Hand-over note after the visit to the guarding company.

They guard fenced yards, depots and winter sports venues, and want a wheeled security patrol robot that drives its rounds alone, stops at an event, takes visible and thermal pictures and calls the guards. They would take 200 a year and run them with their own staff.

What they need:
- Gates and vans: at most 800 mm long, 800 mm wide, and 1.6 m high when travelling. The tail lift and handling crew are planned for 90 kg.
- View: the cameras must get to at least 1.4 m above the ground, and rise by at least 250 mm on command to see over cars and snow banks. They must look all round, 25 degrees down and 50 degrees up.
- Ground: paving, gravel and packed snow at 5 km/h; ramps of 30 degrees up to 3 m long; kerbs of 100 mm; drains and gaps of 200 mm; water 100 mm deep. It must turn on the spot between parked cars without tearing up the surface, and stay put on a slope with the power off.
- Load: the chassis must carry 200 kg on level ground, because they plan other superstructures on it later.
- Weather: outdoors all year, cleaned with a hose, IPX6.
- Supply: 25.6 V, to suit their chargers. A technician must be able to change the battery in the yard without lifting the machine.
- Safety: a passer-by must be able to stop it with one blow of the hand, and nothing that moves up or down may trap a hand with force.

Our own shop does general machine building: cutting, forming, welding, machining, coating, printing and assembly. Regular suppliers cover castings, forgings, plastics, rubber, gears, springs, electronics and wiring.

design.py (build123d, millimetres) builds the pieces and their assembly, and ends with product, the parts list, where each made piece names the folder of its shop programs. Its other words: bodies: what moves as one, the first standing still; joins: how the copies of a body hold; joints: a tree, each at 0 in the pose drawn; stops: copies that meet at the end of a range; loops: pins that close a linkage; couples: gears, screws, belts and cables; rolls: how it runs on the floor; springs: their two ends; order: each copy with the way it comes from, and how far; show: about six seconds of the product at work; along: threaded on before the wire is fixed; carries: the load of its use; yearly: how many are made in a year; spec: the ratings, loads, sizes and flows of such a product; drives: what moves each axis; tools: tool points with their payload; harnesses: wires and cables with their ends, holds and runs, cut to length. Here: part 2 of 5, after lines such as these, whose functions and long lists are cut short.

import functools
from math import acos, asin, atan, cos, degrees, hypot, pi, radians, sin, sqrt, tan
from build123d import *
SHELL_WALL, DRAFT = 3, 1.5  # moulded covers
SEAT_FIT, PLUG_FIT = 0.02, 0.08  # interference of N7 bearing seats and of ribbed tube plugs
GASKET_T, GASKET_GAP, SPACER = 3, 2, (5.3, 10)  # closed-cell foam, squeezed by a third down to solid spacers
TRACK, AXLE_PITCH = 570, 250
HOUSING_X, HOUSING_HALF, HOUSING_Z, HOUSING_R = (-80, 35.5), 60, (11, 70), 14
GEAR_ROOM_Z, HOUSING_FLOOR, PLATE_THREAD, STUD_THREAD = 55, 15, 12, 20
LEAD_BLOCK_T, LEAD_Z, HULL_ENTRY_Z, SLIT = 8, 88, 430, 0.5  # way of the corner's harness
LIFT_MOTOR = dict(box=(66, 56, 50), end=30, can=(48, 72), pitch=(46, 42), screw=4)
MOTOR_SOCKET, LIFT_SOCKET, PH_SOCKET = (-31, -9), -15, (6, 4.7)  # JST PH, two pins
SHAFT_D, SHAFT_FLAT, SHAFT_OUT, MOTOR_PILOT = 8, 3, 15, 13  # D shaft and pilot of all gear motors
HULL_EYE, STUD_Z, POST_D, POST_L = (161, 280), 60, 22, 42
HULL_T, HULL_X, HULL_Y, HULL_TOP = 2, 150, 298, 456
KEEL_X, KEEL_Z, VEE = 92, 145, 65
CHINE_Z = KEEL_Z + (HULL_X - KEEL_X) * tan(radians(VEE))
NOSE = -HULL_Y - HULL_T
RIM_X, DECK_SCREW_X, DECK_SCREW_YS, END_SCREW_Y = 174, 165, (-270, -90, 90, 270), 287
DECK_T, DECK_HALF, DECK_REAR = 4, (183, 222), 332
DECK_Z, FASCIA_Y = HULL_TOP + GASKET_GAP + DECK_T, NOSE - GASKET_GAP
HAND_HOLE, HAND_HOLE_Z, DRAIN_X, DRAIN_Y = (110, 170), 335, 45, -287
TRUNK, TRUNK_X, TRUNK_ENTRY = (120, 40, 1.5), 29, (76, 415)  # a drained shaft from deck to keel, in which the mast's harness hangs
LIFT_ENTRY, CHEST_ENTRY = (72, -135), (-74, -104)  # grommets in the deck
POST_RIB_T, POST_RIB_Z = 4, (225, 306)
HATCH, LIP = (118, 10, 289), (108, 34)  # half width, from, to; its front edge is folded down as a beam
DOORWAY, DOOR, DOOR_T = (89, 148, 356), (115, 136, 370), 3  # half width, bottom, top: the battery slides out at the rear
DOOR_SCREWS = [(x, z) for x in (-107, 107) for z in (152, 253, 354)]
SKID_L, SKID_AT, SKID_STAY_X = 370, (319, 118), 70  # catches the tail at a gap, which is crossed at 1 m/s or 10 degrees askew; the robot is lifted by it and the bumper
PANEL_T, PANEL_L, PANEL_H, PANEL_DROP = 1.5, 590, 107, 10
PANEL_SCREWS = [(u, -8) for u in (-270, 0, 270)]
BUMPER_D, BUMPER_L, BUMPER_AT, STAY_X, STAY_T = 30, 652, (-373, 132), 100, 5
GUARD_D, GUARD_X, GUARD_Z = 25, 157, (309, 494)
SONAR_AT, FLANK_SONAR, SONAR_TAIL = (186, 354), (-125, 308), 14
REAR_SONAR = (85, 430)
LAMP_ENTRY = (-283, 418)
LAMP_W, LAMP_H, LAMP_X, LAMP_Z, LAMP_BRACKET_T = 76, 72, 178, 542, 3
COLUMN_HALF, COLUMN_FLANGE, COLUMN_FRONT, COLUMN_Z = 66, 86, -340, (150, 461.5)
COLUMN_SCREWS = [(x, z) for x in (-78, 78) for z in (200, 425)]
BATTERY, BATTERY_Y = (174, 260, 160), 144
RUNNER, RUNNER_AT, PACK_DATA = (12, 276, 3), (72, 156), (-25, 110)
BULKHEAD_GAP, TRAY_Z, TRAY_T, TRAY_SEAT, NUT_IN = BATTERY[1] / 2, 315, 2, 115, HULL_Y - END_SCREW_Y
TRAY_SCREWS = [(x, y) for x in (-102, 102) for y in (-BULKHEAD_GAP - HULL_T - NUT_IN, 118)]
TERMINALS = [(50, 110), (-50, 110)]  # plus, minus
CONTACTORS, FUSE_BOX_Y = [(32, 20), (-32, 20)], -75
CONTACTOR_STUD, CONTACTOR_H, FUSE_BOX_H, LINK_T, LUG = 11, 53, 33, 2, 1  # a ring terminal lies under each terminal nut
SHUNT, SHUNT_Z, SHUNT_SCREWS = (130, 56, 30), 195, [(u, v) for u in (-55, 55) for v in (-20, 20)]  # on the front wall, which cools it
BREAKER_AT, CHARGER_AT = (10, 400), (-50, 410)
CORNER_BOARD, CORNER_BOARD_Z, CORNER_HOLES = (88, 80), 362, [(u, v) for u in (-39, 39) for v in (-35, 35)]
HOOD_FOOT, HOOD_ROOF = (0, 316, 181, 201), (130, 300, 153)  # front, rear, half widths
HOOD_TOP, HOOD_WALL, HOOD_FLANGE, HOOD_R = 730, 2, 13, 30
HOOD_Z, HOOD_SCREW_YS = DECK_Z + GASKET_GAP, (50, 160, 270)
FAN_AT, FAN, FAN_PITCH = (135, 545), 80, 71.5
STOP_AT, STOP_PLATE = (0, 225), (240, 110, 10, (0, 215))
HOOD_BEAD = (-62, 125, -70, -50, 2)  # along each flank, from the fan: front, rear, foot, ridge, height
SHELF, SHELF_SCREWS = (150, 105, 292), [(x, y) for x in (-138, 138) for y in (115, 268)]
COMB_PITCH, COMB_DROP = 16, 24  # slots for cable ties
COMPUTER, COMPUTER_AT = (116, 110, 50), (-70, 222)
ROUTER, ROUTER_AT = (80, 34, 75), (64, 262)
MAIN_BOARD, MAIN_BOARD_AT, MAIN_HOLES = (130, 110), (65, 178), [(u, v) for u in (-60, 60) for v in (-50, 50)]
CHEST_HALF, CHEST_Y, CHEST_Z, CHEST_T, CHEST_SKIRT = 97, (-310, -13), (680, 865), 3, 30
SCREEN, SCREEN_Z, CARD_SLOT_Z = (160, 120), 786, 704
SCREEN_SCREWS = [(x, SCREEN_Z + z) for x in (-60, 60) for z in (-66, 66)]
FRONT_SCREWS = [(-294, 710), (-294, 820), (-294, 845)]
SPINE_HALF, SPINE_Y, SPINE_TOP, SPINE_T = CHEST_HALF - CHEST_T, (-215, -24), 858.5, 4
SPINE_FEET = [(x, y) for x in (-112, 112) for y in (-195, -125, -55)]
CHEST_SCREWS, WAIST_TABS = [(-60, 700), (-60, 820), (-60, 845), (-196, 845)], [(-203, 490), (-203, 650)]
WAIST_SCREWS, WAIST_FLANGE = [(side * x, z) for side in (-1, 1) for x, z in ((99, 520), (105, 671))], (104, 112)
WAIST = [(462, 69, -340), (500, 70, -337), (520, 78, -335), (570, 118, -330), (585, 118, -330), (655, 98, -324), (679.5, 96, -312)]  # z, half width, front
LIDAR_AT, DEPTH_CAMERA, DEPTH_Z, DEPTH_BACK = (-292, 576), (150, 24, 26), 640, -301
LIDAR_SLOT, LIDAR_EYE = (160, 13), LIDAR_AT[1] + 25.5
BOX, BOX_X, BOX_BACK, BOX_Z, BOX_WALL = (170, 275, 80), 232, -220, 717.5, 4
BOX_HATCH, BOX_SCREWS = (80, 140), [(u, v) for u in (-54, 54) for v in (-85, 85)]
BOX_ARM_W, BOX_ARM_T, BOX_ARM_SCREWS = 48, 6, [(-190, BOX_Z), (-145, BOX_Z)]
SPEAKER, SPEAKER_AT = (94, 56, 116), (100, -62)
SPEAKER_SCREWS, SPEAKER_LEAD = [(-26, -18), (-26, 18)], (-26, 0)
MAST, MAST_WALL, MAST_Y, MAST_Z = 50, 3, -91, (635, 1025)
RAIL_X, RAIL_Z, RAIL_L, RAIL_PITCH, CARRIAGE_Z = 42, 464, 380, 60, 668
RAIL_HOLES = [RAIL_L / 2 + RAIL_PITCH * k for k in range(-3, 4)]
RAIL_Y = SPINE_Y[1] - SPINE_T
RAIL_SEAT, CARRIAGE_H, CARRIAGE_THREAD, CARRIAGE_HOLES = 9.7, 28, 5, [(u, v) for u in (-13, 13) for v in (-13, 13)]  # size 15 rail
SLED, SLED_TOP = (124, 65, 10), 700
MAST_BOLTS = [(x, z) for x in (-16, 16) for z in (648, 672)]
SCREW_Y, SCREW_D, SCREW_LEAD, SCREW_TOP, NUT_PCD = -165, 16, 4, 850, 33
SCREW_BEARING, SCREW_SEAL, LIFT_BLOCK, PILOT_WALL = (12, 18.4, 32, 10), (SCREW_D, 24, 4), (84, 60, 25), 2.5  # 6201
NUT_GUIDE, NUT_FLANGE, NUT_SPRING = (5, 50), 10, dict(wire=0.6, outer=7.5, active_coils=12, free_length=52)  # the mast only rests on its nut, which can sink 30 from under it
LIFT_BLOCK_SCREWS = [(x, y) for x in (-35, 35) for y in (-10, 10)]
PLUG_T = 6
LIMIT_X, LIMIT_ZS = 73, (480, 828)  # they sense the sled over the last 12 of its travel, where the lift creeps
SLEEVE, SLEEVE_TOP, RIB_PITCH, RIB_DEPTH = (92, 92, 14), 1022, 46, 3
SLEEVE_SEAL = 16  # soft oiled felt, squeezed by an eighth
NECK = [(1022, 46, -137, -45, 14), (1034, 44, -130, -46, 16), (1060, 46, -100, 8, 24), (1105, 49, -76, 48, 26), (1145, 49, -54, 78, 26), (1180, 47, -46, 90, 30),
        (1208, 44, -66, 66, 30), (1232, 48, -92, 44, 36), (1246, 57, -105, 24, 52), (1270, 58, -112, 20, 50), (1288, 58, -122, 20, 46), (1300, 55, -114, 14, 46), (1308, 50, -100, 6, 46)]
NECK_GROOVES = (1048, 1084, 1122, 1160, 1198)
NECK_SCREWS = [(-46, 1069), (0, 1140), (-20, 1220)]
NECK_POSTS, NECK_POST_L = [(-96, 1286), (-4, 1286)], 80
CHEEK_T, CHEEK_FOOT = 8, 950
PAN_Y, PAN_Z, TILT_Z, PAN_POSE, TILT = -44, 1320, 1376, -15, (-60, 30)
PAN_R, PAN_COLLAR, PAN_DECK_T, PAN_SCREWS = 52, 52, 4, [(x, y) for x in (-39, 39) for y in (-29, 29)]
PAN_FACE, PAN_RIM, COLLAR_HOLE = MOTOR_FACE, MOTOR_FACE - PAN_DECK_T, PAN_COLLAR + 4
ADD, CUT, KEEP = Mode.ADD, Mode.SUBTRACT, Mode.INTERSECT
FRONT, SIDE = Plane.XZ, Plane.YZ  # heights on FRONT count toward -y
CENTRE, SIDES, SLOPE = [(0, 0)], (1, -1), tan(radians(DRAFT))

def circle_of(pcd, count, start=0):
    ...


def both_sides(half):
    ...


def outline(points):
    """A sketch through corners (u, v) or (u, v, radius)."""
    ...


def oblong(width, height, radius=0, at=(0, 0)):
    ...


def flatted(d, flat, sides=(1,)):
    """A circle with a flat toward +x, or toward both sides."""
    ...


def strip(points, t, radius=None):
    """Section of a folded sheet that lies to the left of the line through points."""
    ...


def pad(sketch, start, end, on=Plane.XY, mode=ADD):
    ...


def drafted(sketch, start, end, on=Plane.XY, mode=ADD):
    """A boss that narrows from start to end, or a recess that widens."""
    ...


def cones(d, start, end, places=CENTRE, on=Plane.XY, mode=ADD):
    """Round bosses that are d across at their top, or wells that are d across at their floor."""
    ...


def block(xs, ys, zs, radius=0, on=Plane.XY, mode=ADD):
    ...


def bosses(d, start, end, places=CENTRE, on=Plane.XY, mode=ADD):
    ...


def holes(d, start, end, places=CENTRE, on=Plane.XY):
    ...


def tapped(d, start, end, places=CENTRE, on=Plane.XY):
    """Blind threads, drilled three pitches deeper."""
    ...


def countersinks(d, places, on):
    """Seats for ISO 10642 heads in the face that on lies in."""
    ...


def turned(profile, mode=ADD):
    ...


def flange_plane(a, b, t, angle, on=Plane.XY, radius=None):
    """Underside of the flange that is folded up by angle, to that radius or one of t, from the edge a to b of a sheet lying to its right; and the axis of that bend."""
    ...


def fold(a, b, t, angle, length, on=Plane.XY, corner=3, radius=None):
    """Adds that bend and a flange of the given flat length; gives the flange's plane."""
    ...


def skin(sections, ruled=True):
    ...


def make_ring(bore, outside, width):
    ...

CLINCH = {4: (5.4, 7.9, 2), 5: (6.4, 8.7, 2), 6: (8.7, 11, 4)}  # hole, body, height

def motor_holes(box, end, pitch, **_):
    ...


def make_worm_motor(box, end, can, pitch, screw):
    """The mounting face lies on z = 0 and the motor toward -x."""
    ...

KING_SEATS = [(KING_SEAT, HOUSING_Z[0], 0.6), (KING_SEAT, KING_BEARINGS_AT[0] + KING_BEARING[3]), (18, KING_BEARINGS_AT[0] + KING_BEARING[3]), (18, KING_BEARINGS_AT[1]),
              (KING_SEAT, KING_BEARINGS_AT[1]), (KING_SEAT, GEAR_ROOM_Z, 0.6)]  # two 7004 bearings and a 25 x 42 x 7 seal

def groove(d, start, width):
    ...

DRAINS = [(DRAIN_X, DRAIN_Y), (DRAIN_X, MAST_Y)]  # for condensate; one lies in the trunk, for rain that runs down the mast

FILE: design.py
def make_hull_half():
    with BuildPart() as hull:
        pad(strip([(0, KEEL_Z), (KEEL_X, KEEL_Z), (HULL_X, CHINE_Z), (HULL_X, HULL_TOP - HULL_T), (RIM_X, HULL_TOP - HULL_T)], HULL_T), -HULL_Y, HULL_Y, FRONT)
        holes(CLINCH[5][0], HULL_TOP - HULL_T, HULL_TOP, [(DECK_SCREW_X, y) for y in DECK_SCREW_YS])
        holes(12, HULL_X - HULL_T, HULL_X, both_sides([LAMP_ENTRY]), SIDE)
        holes(12, KEEL_Z, KEEL_Z + HULL_T, DRAINS)
        holes(18.3, HULL_X - HULL_T, HULL_X, both_sides([FLANK_SONAR]), SIDE)
        for axle in (-AXLE_PITCH, 0, AXLE_PITCH):
            holes(12, HULL_X - HULL_T, HULL_X, [(axle, HULL_ENTRY_Z)], SIDE)
            holes(4.2, HULL_X - HULL_T, HULL_X, [(axle + u, CORNER_BOARD_Z + v) for u, v in CORNER_HOLES], SIDE)
    return hull.part


def end_wall(half, top, flange_half, nuts=((0, NUT_IN),)):
    """A wall from y = 0 to -HULL_T whose top is folded toward +y."""
    edge = top - 2 * HULL_T
    pad(outline(both_sides([*half, (half[-1][0], edge - 1), (flange_half, edge - 1), (flange_half, edge)])), 0, HULL_T, FRONT)
    fold((-flange_half, edge), (flange_half, edge), HULL_T, -90, 18, FRONT)
    holes(CLINCH[5][0], top - HULL_T, top, nuts)


def hand_hole(grow):
    """Behind the fascia; the front boards and the lift motor are reached through it."""
    return oblong(HAND_HOLE[0] + 2 * grow, HAND_HOLE[1] + 2 * grow, 12 + grow, (0, HAND_HOLE_Z))


def make_fascia_gasket():
    with BuildPart() as gasket:
        pad(hand_hole(10), 0, GASKET_T)
        pad(hand_hole(2), 0, GASKET_T, mode=CUT)
    return gasket.part


def make_front_wall():
    x, z = SONAR_AT
    with BuildPart() as wall:
        end_wall([(KEEL_X + 14, KEEL_Z - 4, 8), (HULL_X + 16, CHINE_Z - 2), (HULL_X + 16, z - 17, 4), (x + 17, z - 17, 15), (x + 17, z + 17, 15), (HULL_X + 18, z + 17, 4)], HULL_TOP, HULL_X - 3)
        for side in (-1, 1):
            pad(oblong(2 * POST_D, POST_D + 0.4, POST_D, (side * (HULL_EYE[0] + POST_D / 2 - 0.2), HULL_EYE[1])), 0, HULL_T, FRONT, CUT)
        pad(hand_hole(0), 0, HULL_T, FRONT, CUT)
        holes(18.3, 0, HULL_T, both_sides([SONAR_AT]), FRONT)
        holes(CLINCH[5][0], 0, HULL_T, COLUMN_SCREWS, FRONT)
        holes(3.4, 0, HULL_T, moved(SHUNT_SCREWS, (0, SHUNT_Z)), FRONT)
    return wall.part


def doorway(grow):
    half, bottom, top = DOORWAY
    return oblong(2 * (half + grow), top - bottom + 2 * grow, 3 + grow, (0, (bottom + top) / 2))


def make_rear_wall():
    """Fitted turned half round."""
    with BuildPart() as wall:
        end_wall([(*DOOR[:2], 6), (DOOR[0], 184, 20), (HULL_X + 4, CHINE_Z - 1, 6)], HULL_TOP, HULL_X - 3)
        holes(22.3, 0, HULL_T, [(-x, z) for x, z in (BREAKER_AT, CHARGER_AT)], FRONT)  # 22 mm panel devices
        holes(18.3, 0, HULL_T, both_sides([REAR_SONAR]), FRONT)
        pad(doorway(0), 0, HULL_T, FRONT, CUT)
        holes(CLINCH[5][0], 0, HULL_T, DOOR_SCREWS, FRONT)
    return wall.part


def make_door_gasket():
    with BuildPart() as gasket:
        pad(doorway(9), 0, GASKET_T)
        pad(doorway(1), 0, GASKET_T, mode=CUT)
    return gasket.part


def make_battery_door():
    """y = 0 is its inner face; top and bottom edge are folded outward."""
    half, bottom, top = DOOR
    with BuildPart() as door:
        pad(strip([(18, top), (0, top), (0, bottom), (18, bottom)], DOOR_T), -half, half, SIDE)
        holes(5.5, -DOOR_T, 0, DOOR_SCREWS, FRONT)
    return door.part


def make_runner():
    return make_pane(*RUNNER[:2], 4, RUNNER[2])


def make_trunk():
    """Welded to the keel all round; y = 0 is the mast's middle."""
    width, depth, wall = TRUNK
    with BuildPart() as trunk:
        for inset, mode in ((0, ADD), (2 * wall, CUT)):
            pad(oblong(width - inset, depth - inset, 2 * wall - inset / 2), KEEL_Z + HULL_T, HULL_TOP, mode=mode)
        holes(12, -depth / 2, 0, moved([TRUNK_ENTRY], (-TRUNK_X, 0)), FRONT)
    return trunk.part


def trunk_mouth(grow):
    return oblong(TRUNK[0] + 2 * grow, TRUNK[1] + 2 * grow, 7 + grow, (TRUNK_X, MAST_Y))


def make_trunk_gasket():
    with BuildPart() as gasket:
        pad(trunk_mouth(3), 0, GASKET_T)
        pad(trunk_mouth(-4), 0, GASKET_T, mode=CUT)
    return gasket.part


def hull_inside(bottom):
    """Corners up the inside of the hull from that height, short of the chine's bend."""
    at = lambda z: (KEEL_X + (z - KEEL_Z) / tan(radians(VEE)) - HULL_T / sin(radians(VEE)), z)
    return [at(bottom), at(CHINE_Z - 6), (HULL_X - HULL_T, CHINE_Z + 6)]


def make_bulkhead():
    floor = KEEL_Z + HULL_T
    with BuildPart() as bulkhead:
        end_wall([(KEEL_X - 12, floor), *hull_inside(floor + 10)], TRAY_Z, TRAY_SEAT, [(x, NUT_IN) for x, _ in TRAY_SCREWS[::2]])
        block((-60, 60), (180, 280), (0, HULL_T), 15, FRONT, CUT)
    return bulkhead.part


def make_tray_bracket():
    """Carries a rear corner of the power tray, beside the battery."""
    inner, foot, edge = DOORWAY[0], 220, TRAY_Z - 2 * HULL_T
    with BuildPart() as bracket:
        pad(outline([(inner, foot, 6), *hull_inside(foot), (HULL_X - HULL_T, edge - 1), (TRAY_SEAT, edge - 1), (TRAY_SEAT, edge), (inner, edge)]), 0, HULL_T, FRONT)
        fold((inner, edge), (TRAY_SEAT, edge), HULL_T, -90, 18, FRONT)
        holes(CLINCH[5][0], TRAY_Z - HULL_T, TRAY_Z, [(TRAY_SCREWS[-1][0], NUT_IN)])
    return bracket.part


def make_post_rib():
    """Backs the hull behind a damper's post."""
    (bottom, top), wall = POST_RIB_Z, hull_inside(POST_RIB_Z[0])
    foot, inner = wall[0][0], wall[-1][0]
    with BuildPart() as rib:
        pad(outline([*wall, (inner, top), (inner - 8, top, 3), (inner - 22, HULL_EYE[1], 20), (foot - 8, bottom + 4, 3)]), -POST_RIB_T / 2, POST_RIB_T / 2, FRONT)
    return rib.part


def make_bumper():
    with BuildPart() as tube:
        bosses(BUMPER_D, -BUMPER_L / 2, BUMPER_L / 2)
        holes(BUMPER_D - 4, -BUMPER_L / 2, BUMPER_L / 2)
    return tube.part


def make_bumper_stay():
    reach = NOSE - BUMPER_AT[0]
    with BuildPart() as stay:
        pad(outline([(3, -11), (reach, 14), (reach, 50), (3, 12)]), -STAY_T / 2, STAY_T / 2, SIDE)
        holes(BUMPER_D, -STAY_T, STAY_T, on=SIDE)
    return stay.part


def make_skid():
    return make_ring(GUARD_D - 4, GUARD_D, SKID_L)


def make_skid_stay():
    """A ramp under the keel."""
    keel, sill, wall = KEEL_Z - SKID_AT[1], DOOR[1] - 2 - SKID_AT[1], HULL_Y - 2 - SKID_AT[0]
    with BuildPart() as stay:
        pad(outline([(0, -11), (0, 10), (wall, sill, 2), (wall, keel), (-90, keel), (-90, keel - 5), (-22, -11, 20)]), -STAY_T / 2, STAY_T / 2, SIDE)
        holes(GUARD_D, -STAY_T, STAY_T, on=SIDE)
    return stay.part


def make_tube_plug(d):
    ribs = (d + PLUG_FIT) / 2 - 2
    with BuildPart() as plug:
        turned([(0, 4), (d / 2, 4, 2), (d / 2, 0), (ribs, 0), (ribs, -11.5, 1), (d / 2 - 5, -11.5), (d / 2 - 5, 0), (0, 0)])
    return plug.part


def make_guard():
    with BuildPart() as guard:
        bosses(GUARD_D, *GUARD_Z)
        holes(GUARD_D - 4, *GUARD_Z)
    return guard.part


def make_tube_insert():
    ribs = (GUARD_D + PLUG_FIT) / 2 - 2
    with BuildPart() as insert:
        turned([(4, 2), (GUARD_D / 2, 2), (GUARD_D / 2, 0), (ribs, 0), (ribs, -20, 1), (4, -20)])
    return insert.part


LAMP_RISE = LAMP_Z - GUARD_Z[1] - 2


def make_lamp_bracket():
    half = LAMP_W / 2 + LAMP_BRACKET_T
    with BuildPart() as bracket:
        pad(strip([(-half, 12), (-half, -LAMP_RISE), (half, -LAMP_RISE), (half, 12)], LAMP_BRACKET_T), -13, 13, FRONT)
        block((-13, 13), (-80, 12), (-half, half), 10, SIDE, KEEP)
        holes(5.5, -half, half, on=SIDE)
        holes(8.5, -LAMP_RISE, LAMP_BRACKET_T - LAMP_RISE, [(GUARD_X - LAMP_X, 0)])
    return bracket.part


def make_lamp():
    with BuildPart() as lamp:
        pad(oblong(LAMP_W, LAMP_H, 12), -10, 30, FRONT)
        for x in range(-24, 25, 8):
            block((x - 1.5, x + 1.5), (-28, 28), (-22, -10), on=FRONT)  # cooling fins
        pad(oblong(LAMP_W - 18, LAMP_H - 18, 6), 27, 30, FRONT, CUT)
        for side in (-1, 1):
            holes(5, side * LAMP_W / 2, side * (LAMP_W / 2 - 10), on=SIDE)
    return lamp.part


def make_pane(width, height, radius, t):
    with BuildPart() as pane:
        pad(oblong(width, height, radius), 0, t)
    return pane.part


def make_panel_device(head, height, thread, length, edge=1):
    """A round device whose head lies on a panel at z = 0."""
    with BuildPart() as device:
        revolve(FRONT * outline([(0, -length), (thread / 2, -length), (thread / 2, 0), (head / 2, 0), (head / 2, height, edge), (0, height)]), Axis.Z)
    return device.part


def make_fascia():
    with BuildPart() as fascia:
        pad(outline(both_sides([(85, 160, 5), (143, 284, 10), (143, 490, 10), (84, 520, 4), (73, 500), (72, DECK_Z - 1, 2)])), 0, PANEL_T, FRONT)
        holes(5.5, 0, PANEL_T, COLUMN_SCREWS, FRONT)
    return fascia.part


def make_column():
    back = FASCIA_Y - PANEL_T - 2
    with BuildPart() as column:
        pad(strip(both_sides([(-COLUMN_FLANGE, back), (-COLUMN_HALF, back), (-COLUMN_HALF, COLUMN_FRONT)]), 2), *COLUMN_Z)
        holes(5.5, -back - 2, -back, COLUMN_SCREWS, FRONT)
        for z in (402, 414):
            pad(oblong(84, 5, 2.5, (0, z)), -COLUMN_FRONT - 2, -COLUMN_FRONT, FRONT, CUT)
    return column.part


DECK_SCREWS = both_sides([(DECK_SCREW_X, y) for y in DECK_SCREW_YS]) + [(0, -END_SCREW_Y), (0, END_SCREW_Y)]
DECK_EDGES = [((DECK_HALF[1] - 2 * DECK_T, DECK_REAR), (DECK_HALF[0] - 2 * DECK_T, NOSE + 0.5)), ((2 * DECK_T - DECK_HALF[0], NOSE + 0.5), (2 * DECK_T - DECK_HALF[1], DECK_REAR))]
DECK_PLANE = Plane.XY.offset(DECK_Z - DECK_T)


def panel_place(a, b):
    """The middle of a side panel's top edge, on the deck's skirt."""
    length = hypot(b[0] - a[0], b[1] - a[1])
    along = PANEL_L / 2 + 6 if a[1] > b[1] else length - PANEL_L / 2 - 6
    return flange_plane(a, b, DECK_T, -90, DECK_PLANE)[0].location * Pos(along, PANEL_DROP - 2 * DECK_T, DECK_T) * Rot(0, 0, 180)


def hood_half(y, z):
    """Half the hood's width: it widens with the deck and leans in toward its roof."""
    flare = (HOOD_FOOT[3] - HOOD_FOOT[2]) / (HOOD_FOOT[1] - HOOD_FOOT[0])
    lean = (HOOD_FOOT[2] + flare * HOOD_ROOF[0] - HOOD_ROOF[2]) / (HOOD_TOP - DECK_Z)
    return HOOD_FOOT[2] + flare * y - lean * (z - DECK_Z)


def fan_plane(side):
    spot = lambda y, z: Vector(side * hood_half(y, z), y, z)
    origin = spot(*FAN_AT)
    along, up = spot(FAN_AT[0] + side, FAN_AT[1]) - origin, spot(FAN_AT[0], FAN_AT[1] + 1) - origin
    return Plane(origin, along, along.cross(up))


HOOD_SCREWS = both_sides([(hood_half(y, DECK_Z) + 7.5, y) for y in HOOD_SCREW_YS])
FAN_SCREWS = circle_of(FAN_PITCH * sqrt(2), 4, 45)
FAN_VENTS = [*CENTRE, *circle_of(48, 6)]


def make_deck_gasket():
    with BuildPart() as gasket:
        pad(oblong(2 * RIM_X, -2 * NOSE - 2, 4), 0, GASKET_T)
        pad(oblong(2 * HULL_X - 4, 2 * HULL_Y - 40, 8), 0, GASKET_T, mode=CUT)
        holes(SPACER[1] + 0.4, 0, GASKET_T, DECK_SCREWS)
    return gasket.part


def make_deck():
    under = DECK_Z - DECK_T
    with BuildPart() as deck:
        pad(outline([*DECK_EDGES[0], *DECK_EDGES[1]]), under, DECK_Z)
        for a, b in DECK_EDGES:
            fold(a, b, DECK_T, -90, 21, DECK_PLANE)
            holes(4, -DECK_T, 0, PANEL_SCREWS, Plane(panel_place(a, b)))
        block((-HATCH[0], HATCH[0]), HATCH[1:], (under, DECK_Z), 8, mode=CUT)
        fold((-LIP[0], HATCH[1]), (LIP[0], HATCH[1]), DECK_T, -90, LIP[1], DECK_PLANE)
        pad(trunk_mouth(-4), under, DECK_Z, mode=CUT)
        holes(12, under, DECK_Z, [LIFT_ENTRY])
        holes(20, under, DECK_Z, [CHEST_ENTRY])
        pad(oblong(26, 26, 8, (0, END_SCREW_Y)), under, DECK_Z)
        holes(SCREW_SEAL[1], under, DECK_Z, [(0, SCREW_Y)])  # H8 for a 16 x 24 x 4 seal
        holes(5.5, under, DECK_Z, [*DECK_SCREWS, *[(x, SCREW_Y + y) for x, y in LIFT_BLOCK_SCREWS]])
        countersinks(5, DECK_SCREWS, Plane.XY.offset(DECK_Z))
        holes(CLINCH[6][0], under, DECK_Z, SPINE_FEET)
        holes(4, under, DECK_Z, HOOD_SCREWS + SHELF_SCREWS)
    return deck.part


def make_side_panel():
    with BuildPart() as panel:
        pad(oblong(PANEL_L, PANEL_H, 8, (0, -PANEL_H / 2)), 0, PANEL_T)
        holes(4.5, 0, PANEL_T, PANEL_SCREWS)
    return panel.part


def hood_plan(z, grow=0):
    k = (z - DECK_Z) / (HOOD_TOP - DECK_Z)
    front, rear = (a + (b - a) * k for a, b in zip(HOOD_FOOT[:2], HOOD_ROOF))
    ramp = hypot(1, (HOOD_ROOF[0] - HOOD_FOOT[0]) / (HOOD_TOP - DECK_Z))
    return both_sides([(hood_half(y, z) + grow, y) for y in (front - grow * ramp, rear + grow)])


def hood_form(inset):
    """The hood's outside, or with an inset its inside."""
    with BuildPart() as form:
        low, high = ([Vector(*p, z) for p in hood_plan(z, -inset)] for z in (DECK_Z - 30, HOOD_TOP - inset))
        walls = [[low[k - 1], low[k], high[k], high[k - 1]] for k in range(4)]
        add(Solid(Shell([Face(Wire.make_polygon(corners)) for corners in (low[::-1], high, *walls)])))
        fillet([edge for edge in form.edges() if edge.center().Z > DECK_Z], HOOD_R - inset)
        split(bisect_by=Plane.XY.offset(HOOD_Z))
        start, end, foot, ridge, height = HOOD_BEAD
        for side in SIDES:
            flank = fan_plane(side).offset(-inset)
            plan = lambda short, low, high: oblong(end - start - short, high - low, at=(side * (start + end) / 2, (low + high) / 2))
            add(skin([flank.offset(-0.1) * plan(0, foot, ridge + 3 * height), flank.offset(height) * plan(12 * height, ridge - height, ridge)]))
    return form.part


def hood_rim():
    return outline([(*p, HOOD_R) for p in hood_plan(DECK_Z, HOOD_FLANGE)])


def make_hood_gasket():
    with BuildPart() as gasket:
        for grow, mode in ((2.4, ADD), (-2.6, CUT)):
            pad(outline([(*p, HOOD_R + grow) for p in hood_plan(HOOD_Z, grow)]), 0, GASKET_T, mode=mode)
    return gasket.part


def make_hood():
    outside, inside = hood_form(0), hood_form(HOOD_WALL)
    with BuildPart() as hood:
        add(outside)
        pad(hood_rim(), HOOD_Z, HOOD_Z + HOOD_WALL)
        add(inside, mode=CUT)
        holes(4.5, HOOD_Z, HOOD_Z + HOOD_WALL, HOOD_SCREWS)
        holes(22.3, HOOD_TOP - 5, HOOD_TOP, [STOP_AT])  # 22 mm stop button
        for side in (-1, 1):
            holes(20, -5, 1, FAN_VENTS, fan_plane(side))
            holes(4.5, -5, 1, FAN_SCREWS, fan_plane(side))
    return hood.part


def make_stop_plate():
    """Bonded under the hood's roof, so that the stop button takes a blow of 200 N."""
    with BuildPart() as plate:
        pad(oblong(*STOP_PLATE), 0, TRAY_T)
        holes(22.3, 0, TRAY_T, [STOP_AT])
    return plate.part


def make_fan():
    with BuildPart() as fan:
        pad(oblong(FAN, FAN, 4), -25, 0)
        holes(76, -25, 0)
        bosses(32, -25, -2)
        with Locations((0, 0, -23.5)):
            with PolarLocations(27, 4):
                Box(25, 4, 3)
        with Locations((0, 0, -11)):
            with PolarLocations(25, 7):
                Box(22, 18, 1.2, rotation=(50, 0, 0))
        holes(4.4, -25, 0, FAN_SCREWS)
    return fan.part


def make_fan_grille():
    with BuildPart() as grille:
        pad(oblong(FAN + 8, FAN + 8, 10), 0, 6)
        for v in range(-28, 29, 8):
            pad(oblong(2 * sqrt(38**2 - v**2), 4, 2, (0, v)), 0, 6, mode=CUT)
        holes(4.5, 0, 6, FAN_SCREWS)
    return grille.part


# Electrical units

CONTACTOR_FEET, FUSE_BOX_FEET = [(0, -27), (0, 27)], [(0, -50), (0, 50)]
COMPUTER_FEET, ROUTER_FEET = [(0, -COMPUTER[1] / 2 - 6), (0, COMPUTER[1] / 2 + 6)], [(-ROUTER[0] / 2 - 6, 0), (ROUTER[0] / 2 + 6, 0)]
moved = lambda points, *places: [(x + u, y + v) for x, y in places for u, v in points]
TRAY_UNITS = moved(CONTACTOR_FEET, *CONTACTORS) + moved(FUSE_BOX_FEET, (0, FUSE_BOX_Y))
SHELF_UNITS = moved(COMPUTER_FEET, COMPUTER_AT) + moved(ROUTER_FEET, ROUTER_AT)
FUSE_STUDS, TIE_H = [(20, 34), (-20, 34), (0, 34)], 4  # switched plus, minus, direct plus
USB_A, RJ45 = (12.5, 5.1), (11.9, 6.9)
PORTS = {  # plug, middle of the mouth, way out, size of the mouth
    "Fuse box": {"left": ("Mega-Fit 2x3", (30, -20, 15), (1, 0, 0), (18.6, 13.2)), "right": ("Mega-Fit 2x3", (-30, -20, 15), (-1, 0, 0), (18.6, 13.2)), "main": ("Mini-Fit 2x3", (30, 12, 15), (1, 0, 0), (14, 9.8)),
                 "shunt": ("Mega-Fit 2x1", (-30, 8, 15), (-1, 0, 0), (13.2, 7.6))},
    "Computer": {**{f"usb {k}": ("USB-A", (20 - 20 * k, -COMPUTER[1] / 2, 22), (0, -1, 0), USB_A) for k in (1, 2, 3)}, "head": ("RJ45", (24, -COMPUTER[1] / 2, 22), (0, -1, 0), RJ45),
                 "audio": ("pluggable 3.81 2", (45, -COMPUTER[1] / 2, 22), (0, -1, 0), (8.6, 7.5)), "uplink": ("RJ45", (COMPUTER[0] / 2, -36, 32), (1, 0, 0), RJ45),
                 "supply": ("pluggable 3.81 4", (COMPUTER[0] / 2, 14, 32), (1, 0, 0), (16.2, 7.5))},
    "Router": {"supply": ("pluggable 3.81 2", (-8, -ROUTER[1] / 2, 58), (0, -1, 0), (8.6, 7.5)), "uplink": ("RJ45", (22, -ROUTER[1] / 2, 58), (0, -1, 0), RJ45)},
}


def sockets(device):
    for _, at, out, size in PORTS[device].values():
        pad(oblong(*size), -13, 0, Plane(at, (-out[1], out[0], 0), out), CUT)


def make_tie_mount():
    with BuildPart() as mount:
        pad(oblong(13, 13, 2), 0, TIE_H)
        block((-2, 2), (-7, 7), (1.2, 2.8), mode=CUT)
    return mount.part


def make_battery():
    with BuildPart() as battery:
        pad(oblong(*BATTERY[:2], 6), 0, BATTERY[2])
        bosses(18, BATTERY[2], BATTERY[2] + 12, TERMINALS)
        bosses(6, BATTERY[2] + 12, BATTERY[2] + 24, TERMINALS)
        block((-10, 10), (104, 116), (BATTERY[2], BATTERY[2] + 8), 2)  # charge port
        pad(oblong(*PH_SOCKET, at=PACK_DATA), BATTERY[2] - 5, BATTERY[2], mode=CUT)
        pad(strip(both_sides([(45, BATTERY[1] / 2), (45, BATTERY[1] / 2 + 22)]), 3, 10), 70, 95)  # strap handle
    return battery.part


def make_power_tray():
    """Holds the battery down and carries the switchgear; the battery's terminals leave by the notch."""
    with BuildPart() as tray:
        pad(outline(both_sides([(112, -153, 5), (112, 128, 5), (70, 128, 5), (70, 92, 8)])), 0, TRAY_T)
        holes(5.5, 0, TRAY_T, TRAY_SCREWS)
        holes(CLINCH[4][0], 0, TRAY_T, TRAY_UNITS)
    return tray.part


def make_shelf():
    (half, start, end), comb = SHELF, HATCH[0] - 1.5
    with BuildPart() as shelf:
        pad(outline(both_sides([(comb, start), (comb, start + 2), (comb + 3, start + 2), (comb + 3, start), (half, start, 8), (half, end, 8)])), 0, TRAY_T)
        flange = fold((comb, start), (-comb, start), TRAY_T, -90, COMB_DROP + 8)
        with BuildSketch(flange):
            with Locations((comb, COMB_DROP)):
                with GridLocations(COMB_PITCH, 1, 15, 1):
                    SlotOverall(7, 3, rotation=90)
        extrude(amount=TRAY_T, mode=CUT)
        holes(4.5, 0, TRAY_T, SHELF_SCREWS)
        holes(CLINCH[4][0], 0, TRAY_T, SHELF_UNITS)
        holes(4.2, 0, TRAY_T, moved(MAIN_HOLES, MAIN_BOARD_AT))
    return shelf.part


def make_contactor():
    with BuildPart() as contactor:
        bosses(40, 0, CONTACTOR_H - 3)
        pad(oblong(16, 66, 8), 0, 4)
        holes(4.5, 0, 4, CONTACTOR_FEET)
        bosses(10, 0, CONTACTOR_H, both_sides([(CONTACTOR_STUD, 0)]))
        bosses(5, CONTACTOR_H, CONTACTOR_H + 10, both_sides([(CONTACTOR_STUD, 0)]))
    return contactor.part


def make_link_bar():
    reach = CONTACTORS[0][0] - CONTACTOR_STUD
    with BuildPart() as bar:
        pad(oblong(2 * reach + 15, 15, 3), 0, LINK_T)
        holes(5.5, 0, LINK_T, both_sides([(reach, 0)]))
    return bar.part


def make_precharge_resistor():
    """Stands across a contactor's studs, on the link bar and on the cable's terminal."""
    with BuildPart() as resistor:
        block((-16, 16), (-21, -11), (LUG, 11), 1)
        for side, seat in zip(SIDES, (LUG, LINK_T)):
            pad(oblong(9, 20, 4.5, (side * CONTACTOR_STUD, -5.5)), seat, seat + LUG)
        holes(5.3, 0, 4, both_sides([(CONTACTOR_STUD, 0)]))
    return resistor.part


def make_shunt():
    with BuildPart() as shunt:
        pad(oblong(*SHUNT[:2], 3), 0, SHUNT[2])
        with Locations((0, 0, SHUNT[2])):
            with GridLocations(8, 1, 15, 1):
                Box(4, SHUNT[1], 16, mode=CUT)  # cooling fins
        holes(3, 0, 8, SHUNT_SCREWS)
    return shunt.part


def make_fuse_box():
    with BuildPart() as box:
        pad(oblong(60, 88, 4), 0, FUSE_BOX_H - 3)
        pad(oblong(20, 112, 6), 0, 4)
        holes(4.5, 0, 4, FUSE_BOX_FEET)
        bosses(12, 0, FUSE_BOX_H, FUSE_STUDS)
        bosses(5, FUSE_BOX_H, FUSE_BOX_H + 10, FUSE_STUDS)
        sockets("Fuse box")
        with Locations((0, -12, FUSE_BOX_H + 1)):
            with GridLocations(28, 14, 2, 4):
                Box(19, 5, 8)  # blade fuses
    return box.part


def make_computer():
    with BuildPart() as computer:
        pad(oblong(*COMPUTER[:2], 4), 0, COMPUTER[2])
        pad(oblong(60, COMPUTER[1] + 24, 4), 0, 4)
        holes(4.5, 0, 4, COMPUTER_FEET)
        sockets("Computer")
        with Locations((0, 0, COMPUTER[2])):
            with GridLocations(8, 1, 13, 1):
                Box(4, COMPUTER[1], 16, mode=CUT)  # cooling fins
    return computer.part


def make_router():
    with BuildPart() as router:
        pad(oblong(*ROUTER[:2], 3), 0, ROUTER[2])
        pad(oblong(ROUTER[0] + 24, 20, 4), 0, 4)
        holes(4.5, 0, 4, ROUTER_FEET)
        sockets("Router")
        bosses(9, ROUTER[2], ROUTER[2] + 110, [(32, 8)])  # aerial
    return router.part


def make_breaker_knob():
    with BuildPart() as knob:
        turned([(0, -14), (11, -14), (11, 0), (21, 0), (21, 8, 2), (0, 8)])
        pad(oblong(10, 38, 4), 8, 24)
    return knob.part


def make_switch_block(width, height, depth, studs=()):
    """The part of a 22 mm panel switch that screws on from behind the panel."""
    with BuildPart() as switch:
        pad(oblong(width, height, 4), -depth, 0)
        holes(22, -14, 0)
        if studs:
            bosses(12, -depth - 3, -depth, studs)
            bosses(5, -depth - 13, -depth - 3, studs)
    return switch.part


def make_stop_button():
    with BuildPart() as button:
        revolve(FRONT * outline([(0, -14), (11, -14), (11, 0), (15, 0), (15, 11), (10, 11), (10, 20), (20, 20), (20, 34, 8), (0, 34)]), Axis.Z)
    return button.part


# Torso


def make_spine_back():
    back, half = SPINE_Y[1], SPINE_HALF - SPINE_T
    with BuildPart() as plate:
        block((-half, half), (RAIL_Y, back), (DECK_Z + 0.2, CHEST_Z[1] - CHEST_T - 0.3))
        holes(4.5, -back, -RAIL_Y, both_sides([(RAIL_X, RAIL_Z + z) for z in RAIL_HOLES[::2]]), FRONT)
        holes(3, -back, -RAIL_Y, [(LIMIT_X, z + v) for z in LIMIT_ZS for v in (-6, 6)], FRONT)
    return plate.part


def make_spine_left():
    (front, back), foot, wall = SPINE_Y, DECK_Z + 2 * SPINE_T, SIDE.offset(SPINE_HALF - SPINE_T)
    with BuildPart() as side:
        block(SPINE_Y, (foot, SPINE_TOP), (0, SPINE_T), on=wall)
        fold((back, foot), (front, foot), SPINE_T, 90, 25, wall)
        holes(6.6, DECK_Z, foot, SPINE_FEET)
        holes(CLINCH[6][0], 0, SPINE_T, CHEST_SCREWS + BOX_ARM_SCREWS, wall)
        holes(3.4, 0, SPINE_T, WAIST_TABS, wall)
        for _, z in WAIST_TABS:
            pad(oblong(6, 24, 2, (front, z)), 0, SPINE_T, wall, CUT)  # room for the tabs' bends
        block((-180, -85), (742, 822), (0, SPINE_T), 15, wall, CUT)  # the lead screw is greased through here
    return side.part


def make_spine_right():
    left = make_spine_left()
    with BuildPart() as side:
        mirror(left, about=SIDE)
    return side.part


def make_chest_roof():
    (front, back), t = CHEST_Y, CHEST_T
    half, rear, top = CHEST_HALF - 2 * t, back - 2 * t, Plane.XY.offset(CHEST_Z[1] - t)
    with BuildPart() as roof:
        pad(outline(both_sides([(half, front), (half, rear - 3), (half - 3, rear - 3), (half - 3, rear)])), 0, t, top)
        for a, b in (((half, rear - 3), (half, front)), ((-half, front), (-half, rear - 3)), ((3 - half, rear), (half - 3, rear))):
            fold(a, b, t, -90, CHEST_SKIRT - 2 * t, top)
        pad(oblong(SLEEVE[0] + 5, SLEEVE[1] + 5, SLEEVE[2] + 2, (0, MAST_Y)), 0, t, top, CUT)
        holes(5.5, 0, t, moved(SPEAKER_SCREWS, SPEAKER_AT), top)
        holes(12, 0, t, moved([SPEAKER_LEAD], SPEAKER_AT), top)
        holes(6.6, -CHEST_HALF, CHEST_HALF, CHEST_SCREWS, SIDE)
        holes(4.5, -CHEST_HALF, CHEST_HALF, FRONT_SCREWS, SIDE)
    return roof.part


def make_chest_side():
    with BuildPart() as side:
        block((CHEST_Y[0], CHEST_Y[1] - 3 * CHEST_T), (CHEST_Z[0], CHEST_Z[1] - CHEST_SKIRT - 0.5), (0, CHEST_T), 3)
        holes(6.6, 0, CHEST_T, CHEST_SCREWS + BOX_ARM_SCREWS)
        holes(4.5, 0, CHEST_T, FRONT_SCREWS)
    return side.part


def make_chest_panel():
    front = CHEST_Y[0]
    with BuildPart() as panel:
        pad(strip(both_sides([(-SPINE_HALF, front + 26), (-SPINE_HALF, front)]), 2), CHEST_Z[0], CHEST_Z[1] - 2 * CHEST_T)
        block((5 - SPINE_HALF, SPINE_HALF - 5), (front, front + 2), (CHEST_Z[0], CHEST_Z[1] - CHEST_T - 0.5))
        pad(oblong(SCREEN[0] + 1, SCREEN[1] + 1, 3, (0, SCREEN_Z)), -front - 2, -front, FRONT, CUT)
        pad(oblong(38, 9, 4.5, (0, CARD_SLOT_Z)), -front - 2, -front, FRONT, CUT)
        holes(3.4, -front - 2, -front, SCREEN_SCREWS, FRONT)
        holes(CLINCH[4][0], -SPINE_HALF, SPINE_HALF, FRONT_SCREWS, SIDE)
    return panel.part


def make_display():
    """Its microphone lies behind the slot under the glass."""
    with BuildPart() as display:
        pad(oblong(SCREEN[0] + 10, SCREEN[1] + 22, 3), -16, 0)
        pad(oblong(*SCREEN, 3), 0, 2)
        block((-24, 24), (CARD_SLOT_Z - SCREEN_Z - 9, 0), (-10, -1), 3)
        pad(oblong(8.4, 2.6, 1.3, (-50, -30)), -16, -9, mode=CUT)  # USB-C
        holes(3, -8, 0, moved(SCREEN_SCREWS, (0, -SCREEN_Z)))
    return display.part


LIDAR_SCREWS, DEPTH_SCREWS = both_sides([(18, 0)]), both_sides([(22.5, 0)])


WAIST_BACK, WAIST_Z = SPINE_Y[0] - 3, (WAIST[0][0], WAIST[-1][0])
WAIST_RIM = both_sides([(WAIST_FLANGE[0], WAIST_Z[0], 3), (WAIST_FLANGE[0], 549, 10), *[(half + 2, z, 10) for z, half, _ in WAIST[3:5]], (WAIST_FLANGE[1], 613, 10), (WAIST_FLANGE[1], WAIST_Z[1], 6)])


def make_waist_plate():
    """Closes the spine; a tongue carries the lidar."""
    root, shelf, face = SPINE_HALF - SPINE_T + 3, LIDAR_AT[1] + 3, FRONT.offset(-SPINE_Y[0])
    with BuildPart() as plate:
        pad(outline(WAIST_RIM), 0, 3, face)
        block((-45, 45), (shelf - 94, shelf), (0, 3), 3, face, CUT)
        fold((30, shelf), (-30, shelf), 3, 90, 84, face)
        block((-55, 55), (shelf + 22, shelf + 80), (0, 3), 10, face, CUT)
        for side in SIDES:
            for _, z in WAIST_TABS:
                block((side * (root - 27), side * root), (z - 13, z + 13), (0, 3), 1.5, face, CUT)
                fold((side * root, z - side * 9), (side * root, z + side * 9), 3, -90, 17, face)
        holes(3, -root, root, WAIST_TABS, SIDE)
        holes(3, 0, 3, WAIST_SCREWS, face)
        holes(3.4, shelf - 6, shelf, moved(LIDAR_SCREWS, (0, LIDAR_AT[0])))
    return plate.part


def waist_form(wall):
    """The waist's outside, or with a wall its inside; it is drawn toward -y."""
    (bottom, top), (width, height, _), rise = WAIST_Z, DEPTH_CAMERA, 2.3
    plan = lambda half, front: outline(both_sides([(half - wall - (WAIST_BACK - front) * SLOPE, front + wall, 20 - wall), (half - wall, WAIST_BACK)]))
    with BuildPart(mode=Mode.PRIVATE) as panel:
        drafted(oblong(92 - 2 * wall, 116 - 2 * wall, 8 - wall, (0, 530)), 320, 345, FRONT)
        split(bisect_by=Plane((0, wall - 338, 528), z_dir=(0, 15, -1)))
    with BuildPart() as form:
        add(skin([Plane.XY.offset(z) * plan(half, front) for z, half, front in WAIST]))
        add(panel.part)
        pad(outline([(WAIST_BACK, bottom + wall), (WAIST_BACK, top - wall), (-345, top - wall - rise), (-345, bottom + wall + rise)]), -130, 130, SIDE, KEEP)
        drafted(oblong(width + 1 + 2 * wall, height + 1 + 2 * wall, 4 + wall, (0, DEPTH_Z)), -DEPTH_BACK - wall, 335, FRONT, CUT)
    return form.part


def make_waist():
    outside, inside, floor = waist_form(0), waist_form(SHELL_WALL), FRONT.offset(-DEPTH_BACK)
    with BuildPart() as waist:
        add(outside)
        drafted(outline(WAIST_RIM), -WAIST_BACK, SHELL_WALL - WAIST_BACK, FRONT)
        add(inside, mode=CUT)
        drafted(oblong(*LIDAR_SLOT, 4, (0, LIDAR_EYE)), 320, 335, FRONT, CUT)
        holes(3.4, -SHELL_WALL, 0, moved(DEPTH_SCREWS, (0, DEPTH_Z)), floor)
        pad(oblong(20, 14, 3, (0, DEPTH_Z)), -SHELL_WALL, 0, floor, CUT)
        holes(3.6, -WAIST_BACK, SHELL_WALL - WAIST_BACK, WAIST_SCREWS, FRONT)
    return waist.part


def make_lidar_window():
    return make_pane(LIDAR_SLOT[0] + 12, LIDAR_SLOT[1] + 10, 4, 2)


def make_lidar():
    with BuildPart() as lidar:
        pad(oblong(54, 54, 8), 0, 17)
        turned([(0, 17), (24, 17), (23, 38, 2), (0, 38)])
        holes(3, 0, 8, LIDAR_SCREWS)
    return lidar.part


def make_depth_camera():
    with BuildPart() as camera:
        pad(oblong(*DEPTH_CAMERA[:2], 4), 0, DEPTH_CAMERA[2])
        holes(12, DEPTH_CAMERA[2] - 1, DEPTH_CAMERA[2], both_sides([(55, 0), (18, 0)]))
        holes(3, 0, 8, DEPTH_SCREWS)
        pad(oblong(8.4, 2.6, 1.3), 0, 7, mode=CUT)  # USB-C
    return camera.part


def box_form(inset):
    """The side box's outside, or with an inset its inside; it tapers both ways from the parting."""
    with BuildPart() as form:
        extrude(Plane.XY.offset(BOX[2] / 2) * oblong(BOX[0] - 2 * inset, BOX[1] - 2 * inset, 15 - inset), amount=BOX[2] / 2 - inset, taper=1.5, both=True)
        fillet(form.edges().group_by(Axis.Z)[0] + form.edges().group_by(Axis.Z)[-1], 11 - inset)
    return form.part


def make_side_box():
    # a case for the operator's own equipment
    outside, inside = box_form(0), box_form(BOX_WALL)
    with BuildPart() as box:
        add(outside)
        add(inside, mode=CUT)
        pad(oblong(*BOX_HATCH, 12), 0, BOX_WALL, mode=CUT)
        holes(6, 0, BOX_WALL, BOX_SCREWS)
    return box.part


def make_box_bracket():
    """Carries a side box and closes its hatch; y = 0 is the back of the box."""
    t, arm, radius = BOX_ARM_T, BOX_ARM_W / 2, 1.5 * BOX_ARM_T
    root = CHEST_HALF + t + radius
    with BuildPart() as bracket:
        half = [(root, arm), (BOX_X - 82, arm, 8), (BOX_X - 66, 98, 8), (BOX_X + 66, 98, 8)]
        pad(outline([*half, *[(p[0], -p[1], *p[2:]) for p in reversed(half)]]), -t, 0, FRONT)
        fold((root, -arm), (root, arm), t, -90, 73, FRONT.offset(-t), radius=radius)
        holes(6, -t, 0, moved(BOX_SCREWS, (BOX_X, 0)), FRONT)
        holes(6.6, CHEST_HALF, root, [(y - BOX_BACK, 0) for y, _ in BOX_ARM_SCREWS], SIDE)
    return bracket.part


def make_speaker():
    with BuildPart() as speaker:
        pad(oblong(SPEAKER[0], SPEAKER[2], 6, (0, SPEAKER[2] / 2)), -SPEAKER[1] / 2, SPEAKER[1] / 2, FRONT)
        holes(5, 0, 10, SPEAKER_SCREWS)
        pad(oblong(*PH_SOCKET, at=SPEAKER_LEAD), 0, 5, mode=CUT)
    return speaker.part


def make_speaker_grille():
    with BuildPart() as grille:
        pad(oblong(SPEAKER[0], SPEAKER[2], 6), 0, 5)
        with Locations((0, 0, 5)):
            with GridLocations(1, 8, 1, 12):
                Box(SPEAKER[0] - 18, 3, 4, mode=CUT)
    return grille.part


def round_sleeve(grow):
    return oblong(SLEEVE[0] + 2 * grow, SLEEVE[1] + 2 * grow, SLEEVE[2] + grow)

def make_sleeve_seal():
    """Under the chest's roof; it is taller than the sleeve's grooves, and so always touches all round."""
    with BuildPart() as seal:
        pad(round_sleeve(7), 0, SLEEVE_SEAL)
        pad(round_sleeve(-1), 0, SLEEVE_SEAL, mode=CUT)
    return seal.part


def make_neck_wiper():
    with BuildPart() as wiper:
        pad(oblong(SLEEVE[0] + 13, SLEEVE[1] + 24, SLEEVE[2] + 6), 0, 2)
        pad(round_sleeve(-0.5), 0, 2, mode=CUT)
    return wiper.part


# Lift


def make_rail():
    """Stands along z with its underside on y = 0."""
    with BuildPart() as rail:
        pad(outline(both_sides([(7.5, 0), (7.5, -5), (5.5, -7), (5.5, -9), (7.5, -11), (7.5, -15)])), 0, RAIL_L)
        holes(4.5, 0, 15, [(0, z) for z in RAIL_HOLES], FRONT)
        holes(7.5, RAIL_SEAT, 15, [(0, z) for z in RAIL_HOLES], FRONT)
    return rail.part


def make_carriage():
    with BuildPart() as carriage:
        block((-17, 17), (-CARRIAGE_H, -4.3), (-30.5, 30.5), 1)
        pad(outline(both_sides([(7.55, 0), (7.55, -5.02), (5.55, -7.02), (5.55, -8.98), (7.55, -10.98), (7.55, -15.05)])), -31, 31, mode=CUT)
        holes(4, CARRIAGE_H - CARRIAGE_THREAD, CARRIAGE_H, CARRIAGE_HOLES, FRONT)
    return carriage.part


def make_rail_strip():
    with BuildPart() as bar:
        pad(oblong(16, RAIL_L, 3, (0, RAIL_L / 2)), 0, 6)
        holes(4, 0, 6, [(0, z) for z in RAIL_HOLES[::2]])
    return bar.part


SLED_HOLES = moved(CARRIAGE_HOLES, (-RAIL_X, CARRIAGE_Z), (RAIL_X, CARRIAGE_Z))


def make_sled():
    with BuildPart() as sled:
        pad(oblong(*SLED[:2], 3, (0, SLED_TOP - SLED[1] / 2)), 0, SLED[2])
        holes(4.5, 0, SLED[2], SLED_HOLES)
        holes(5, 0, SLED[2], MAST_BOLTS)
    return sled.part


NUT_REACH, ANGLE, NUT_GUIDES = MAST_Y - MAST / 2 - SCREW_Y, (75, 60, 8), circle_of(NUT_PCD, 2, 90)


def make_nut_angle():
    """Its outer corner is the x axis."""
    with BuildPart() as angle:
        pad(outline([(0, 0), (ANGLE[0], 0), (ANGLE[0], ANGLE[2]), (ANGLE[2], ANGLE[2]), (ANGLE[2], ANGLE[1]), (0, ANGLE[1])]), -MAST / 2, MAST / 2, SIDE)
        holes(24.5, 0, ANGLE[2], [(0, NUT_REACH)])
        holes(4, 0, ANGLE[2], moved(NUT_GUIDES, (0, NUT_REACH)))
        holes(5.5, -ANGLE[2], 0, [(x, SLED_TOP - z) for x, z in MAST_BOLTS], FRONT)
    return angle.part


def make_lead_screw():
    """z = 0 is the shoulder that stands on the bearing."""
    top = SCREW_TOP - DECK_Z + DECK_T
    with BuildPart() as screw:
        turned([(0, -22), (6, -22, 0.5), (6, 0), (SCREW_D / 2, 0), (SCREW_D / 2, top, 1.5), (0, top)])
        pad(flatted(SHAFT_D + 0.04, SHAFT_FLAT + 0.02), -22, -9, mode=CUT)
        groove(11.5, -11.1, 1.1)  # DIN 471 12
    return screw.part


def make_lead_nut():
    with BuildPart() as nut:
        turned([(SCREW_D / 2 + 0.05, -NUT_FLANGE), (21, -NUT_FLANGE), (21, 0), (12, 0), (12, 30, 1), (SCREW_D / 2 + 0.05, 30)])
        holes(NUT_GUIDE[0] + 0.3, -NUT_FLANGE, 0, NUT_GUIDES)
    return nut.part


def make_lift_block():
    """Hangs under the deck, which shuts its 6201 bearing in."""
    height, seat = LIFT_BLOCK[2], (SCREW_BEARING[2] - SEAT_FIT) / 2
    with BuildPart() as mount:
        pad(oblong(*LIFT_BLOCK[:2], 6), -height, 0)
        turned([(0, 0), (seat + 0.5, 0), (seat, -0.5), (seat, -SCREW_BEARING[3]), (13, -SCREW_BEARING[3]), (13, PILOT_WALL - height), (0, PILOT_WALL - height)], CUT)
        holes(MOTOR_PILOT, -height, 0)  # H7, cut in one set-up with the seat
        holes(4.5, -height, 0, motor_holes(**LIFT_MOTOR))
        holes(8, -6, 0, motor_holes(**LIFT_MOTOR))
        tapped(5, 0, -11, LIFT_BLOCK_SCREWS)
    return mount.part


def make_lift_motor():
    bare, half = make_worm_motor(**LIFT_MOTOR), LIFT_MOTOR["box"][1] / 2
    with BuildPart() as motor:
        add(bare)
        pad(oblong(8, 5.2, at=(0, LIFT_SOCKET)), -half, 5 - half, FRONT, CUT)  # JST PHD, six pins
    return motor.part


def make_limit_switch():
    with BuildPart() as switch:
        pad(oblong(18, 24, 2), 0, 36)
        holes(3.4, 0, 36, [(0, -6), (0, 6)])
        holes(6.2, 16, 36, [(0, -6), (0, 6)])
    return switch.part


def make_mast():
    with BuildPart() as mast:
        pad(oblong(MAST, MAST), *MAST_Z)
        pad(oblong(MAST - 2 * MAST_WALL, MAST - 2 * MAST_WALL), *MAST_Z, mode=CUT)
        holes(5.5, -MAST, MAST, MAST_BOLTS, FRONT)
    return mast.part


def make_mast_plug():
    """Grips the harness in an end of the mast."""
    with BuildPart() as plug:
        pad(oblong(MAST - 2 * MAST_WALL, MAST - 2 * MAST_WALL, 2), 0, PLUG_T)
        holes(6.5, 0, PLUG_T)
    return plug.part


def make_neck_cheek():
    top = PAN_Z - PAN_FACE
    with BuildPart() as cheek:
        pad(outline([(-110, CHEEK_FOOT), (-72, CHEEK_FOOT), (-72, 1030, 20), (-16, 1062, 40), (26, 1107, 40), (42, 1180, 60), (28, 1215, 30), (-4, top), (-76, top),
                     (-48, 1212, 30), (-30, 1180, 30), (-38, 1148, 40), (-84, 1064, 60), (-110, 1030, 30)]), 0, CHEEK_T)
        holes(4, 0, CHEEK_T, NECK_SCREWS)
        holes(30, 0, CHEEK_T, [(-20, 1104), (6, 1182)])
    return cheek.part


SLEEVE_MOUTHS = [(MAST + 1.5, MAST + 1.5, 2.2), (MAST + 2 * CHEEK_T + 1, MAST + 1, 2.2)]


def sleeve_form(wall):
    """The sleeve's outside, or with a wall its inside."""
    (width, depth, radius), bottom, top = SLEEVE, SLED_TOP + wall, SLEEVE_TOP - wall
    ribs = [(z + rise, inset) for z in range(SLED_TOP + RIB_PITCH, SLEEVE_TOP, RIB_PITCH) for rise, inset in ((-6 - wall / 3, 0), (-2 - wall / 3, RIB_DEPTH), (2 + wall / 3, RIB_DEPTH), (6 + wall / 3, 0))]
    with BuildPart() as form:
        add(skin([Plane.XY.offset(z) * oblong(width - 2 * (inset + wall), depth - 2 * (inset + wall), radius - inset - wall) for z, inset in [(bottom, 0), *ribs, (top, 0)]]))
        fillet(form.edges().group_by(Axis.Z)[0] + form.edges().group_by(Axis.Z)[-1], 6 - wall)
    return form.part


def make_neck_sleeve():
    outside, inside = sleeve_form(0), sleeve_form(SHELL_WALL)
    with BuildPart() as sleeve:
        add(outside)
        add(inside, mode=CUT)
        for mouth, z in zip(SLEEVE_MOUTHS, (SLED_TOP, SLEEVE_TOP)):
            pad(oblong(*mouth), z - 5, z + 5, mode=CUT)
    return sleeve.part


def half_section(half, low, high, radius):
    """Half of a rounded section, with draft away from x = 0."""
    return outline([(0, low), (half, low + half * SLOPE, radius), (half, high - half * SLOPE, radius), (0, high)])


def neck_sizes(z):
    """How far the neck reaches to the side, the front and the back, and its corner radius."""
    low, high = next(((a, b) for a, b in zip(NECK, NECK[1:]) if z <= b[0]), NECK[-2:])
    _, half, front, back, radius = (a + (b - a) * (z - low[0]) / (high[0] - low[0]) for a, b in zip(low, high))
    groove = RIB_DEPTH * max(0, 1 - min(abs(z - middle) for middle in NECK_GROOVES) / 5)
    return [size - groove for size in (half, -front, back, radius)]


def neck_section(z, wall):
    half, front, back = (min(neck_sizes(z + up)[k] - out for out, up in circle_of(2 * wall, 36)) for k in range(3))
    return Plane.XY.offset(z) * half_section(half, -front, back, neck_sizes(z)[3] - wall)


@functools.cache
def neck_form(wall):
    """The left neck cover's outside, or with a wall its inside."""
    bottom, *knees, top = (row[0] for row in NECK)
    heights = {bottom, top, *[z + way * 0.9 * wall for z in knees for way in (-1, 0, 1)], *[z + way * (5 + wall / 2) for z in NECK_GROOVES for way in (-1, 0, 1)]}
    with BuildPart() as form:
        add(skin([neck_section(z, wall) for z in sorted(heights)]))
        pad(outline([(GASKET_GAP / 2, bottom), (70, bottom + 1), (70, top - wall - 1), (GASKET_GAP / 2, top - wall)]), -150, 150, FRONT, KEEP)
        cones(9 + 1.4 * wall, MAST / 2 + CHEEK_T + SHELL_WALL - wall, 60, NECK_SCREWS, SIDE, CUT)
        cones(9 + 1.4 * wall, NECK_POST_L / 2 + SHELL_WALL - wall, 60, NECK_POSTS, SIDE, CUT)
    return form.part


@functools.cache
def make_neck_cover_left():
    outside, inside = neck_form(0), neck_form(SHELL_WALL)
    with BuildPart() as cover:
        add(outside)
        add(inside, mode=CUT)
        holes(COLLAR_HOLE, PAN_Z - 20, PAN_Z, [(0, PAN_Y)])
        holes(4.5, MAST / 2, MAST, NECK_SCREWS + NECK_POSTS, SIDE)
    return cover.part


def make_neck_cover_right():
    left = make_neck_cover_left()
    with BuildPart() as cover:
        mirror(left, about=SIDE)
    return cover.part


def seam_seal(half, end):
    """Lies between the rims of two covers, of which half is the left one: at their front (0) or their back (-1)."""
    rim = half.faces().filter_by(SIDE).group_by(Axis.X)[0].sort_by(Axis.Y)[end]
    with BuildPart() as seal:
        extrude(Pos((GASKET_T - GASKET_GAP) / 2, 0, 0) * rim, amount=GASKET_T, dir=(-1, 0, 0))
    return seal.part


def make_neck_seal(end):
    return seam_seal(make_neck_cover_left(), end)


# Pan: a steering kingpin with its bearings and gear, upside down

PAN_HOUSING = [*KING_SEATS, (45, GEAR_ROOM_Z), (45, PAN_RIM, 0.3), (PAN_R, PAN_RIM, 0.3), (PAN_R, 50, 1), (PAN_COLLAR / 2, 50), (PAN_COLLAR / 2, HOUSING_Z[0], 1)]
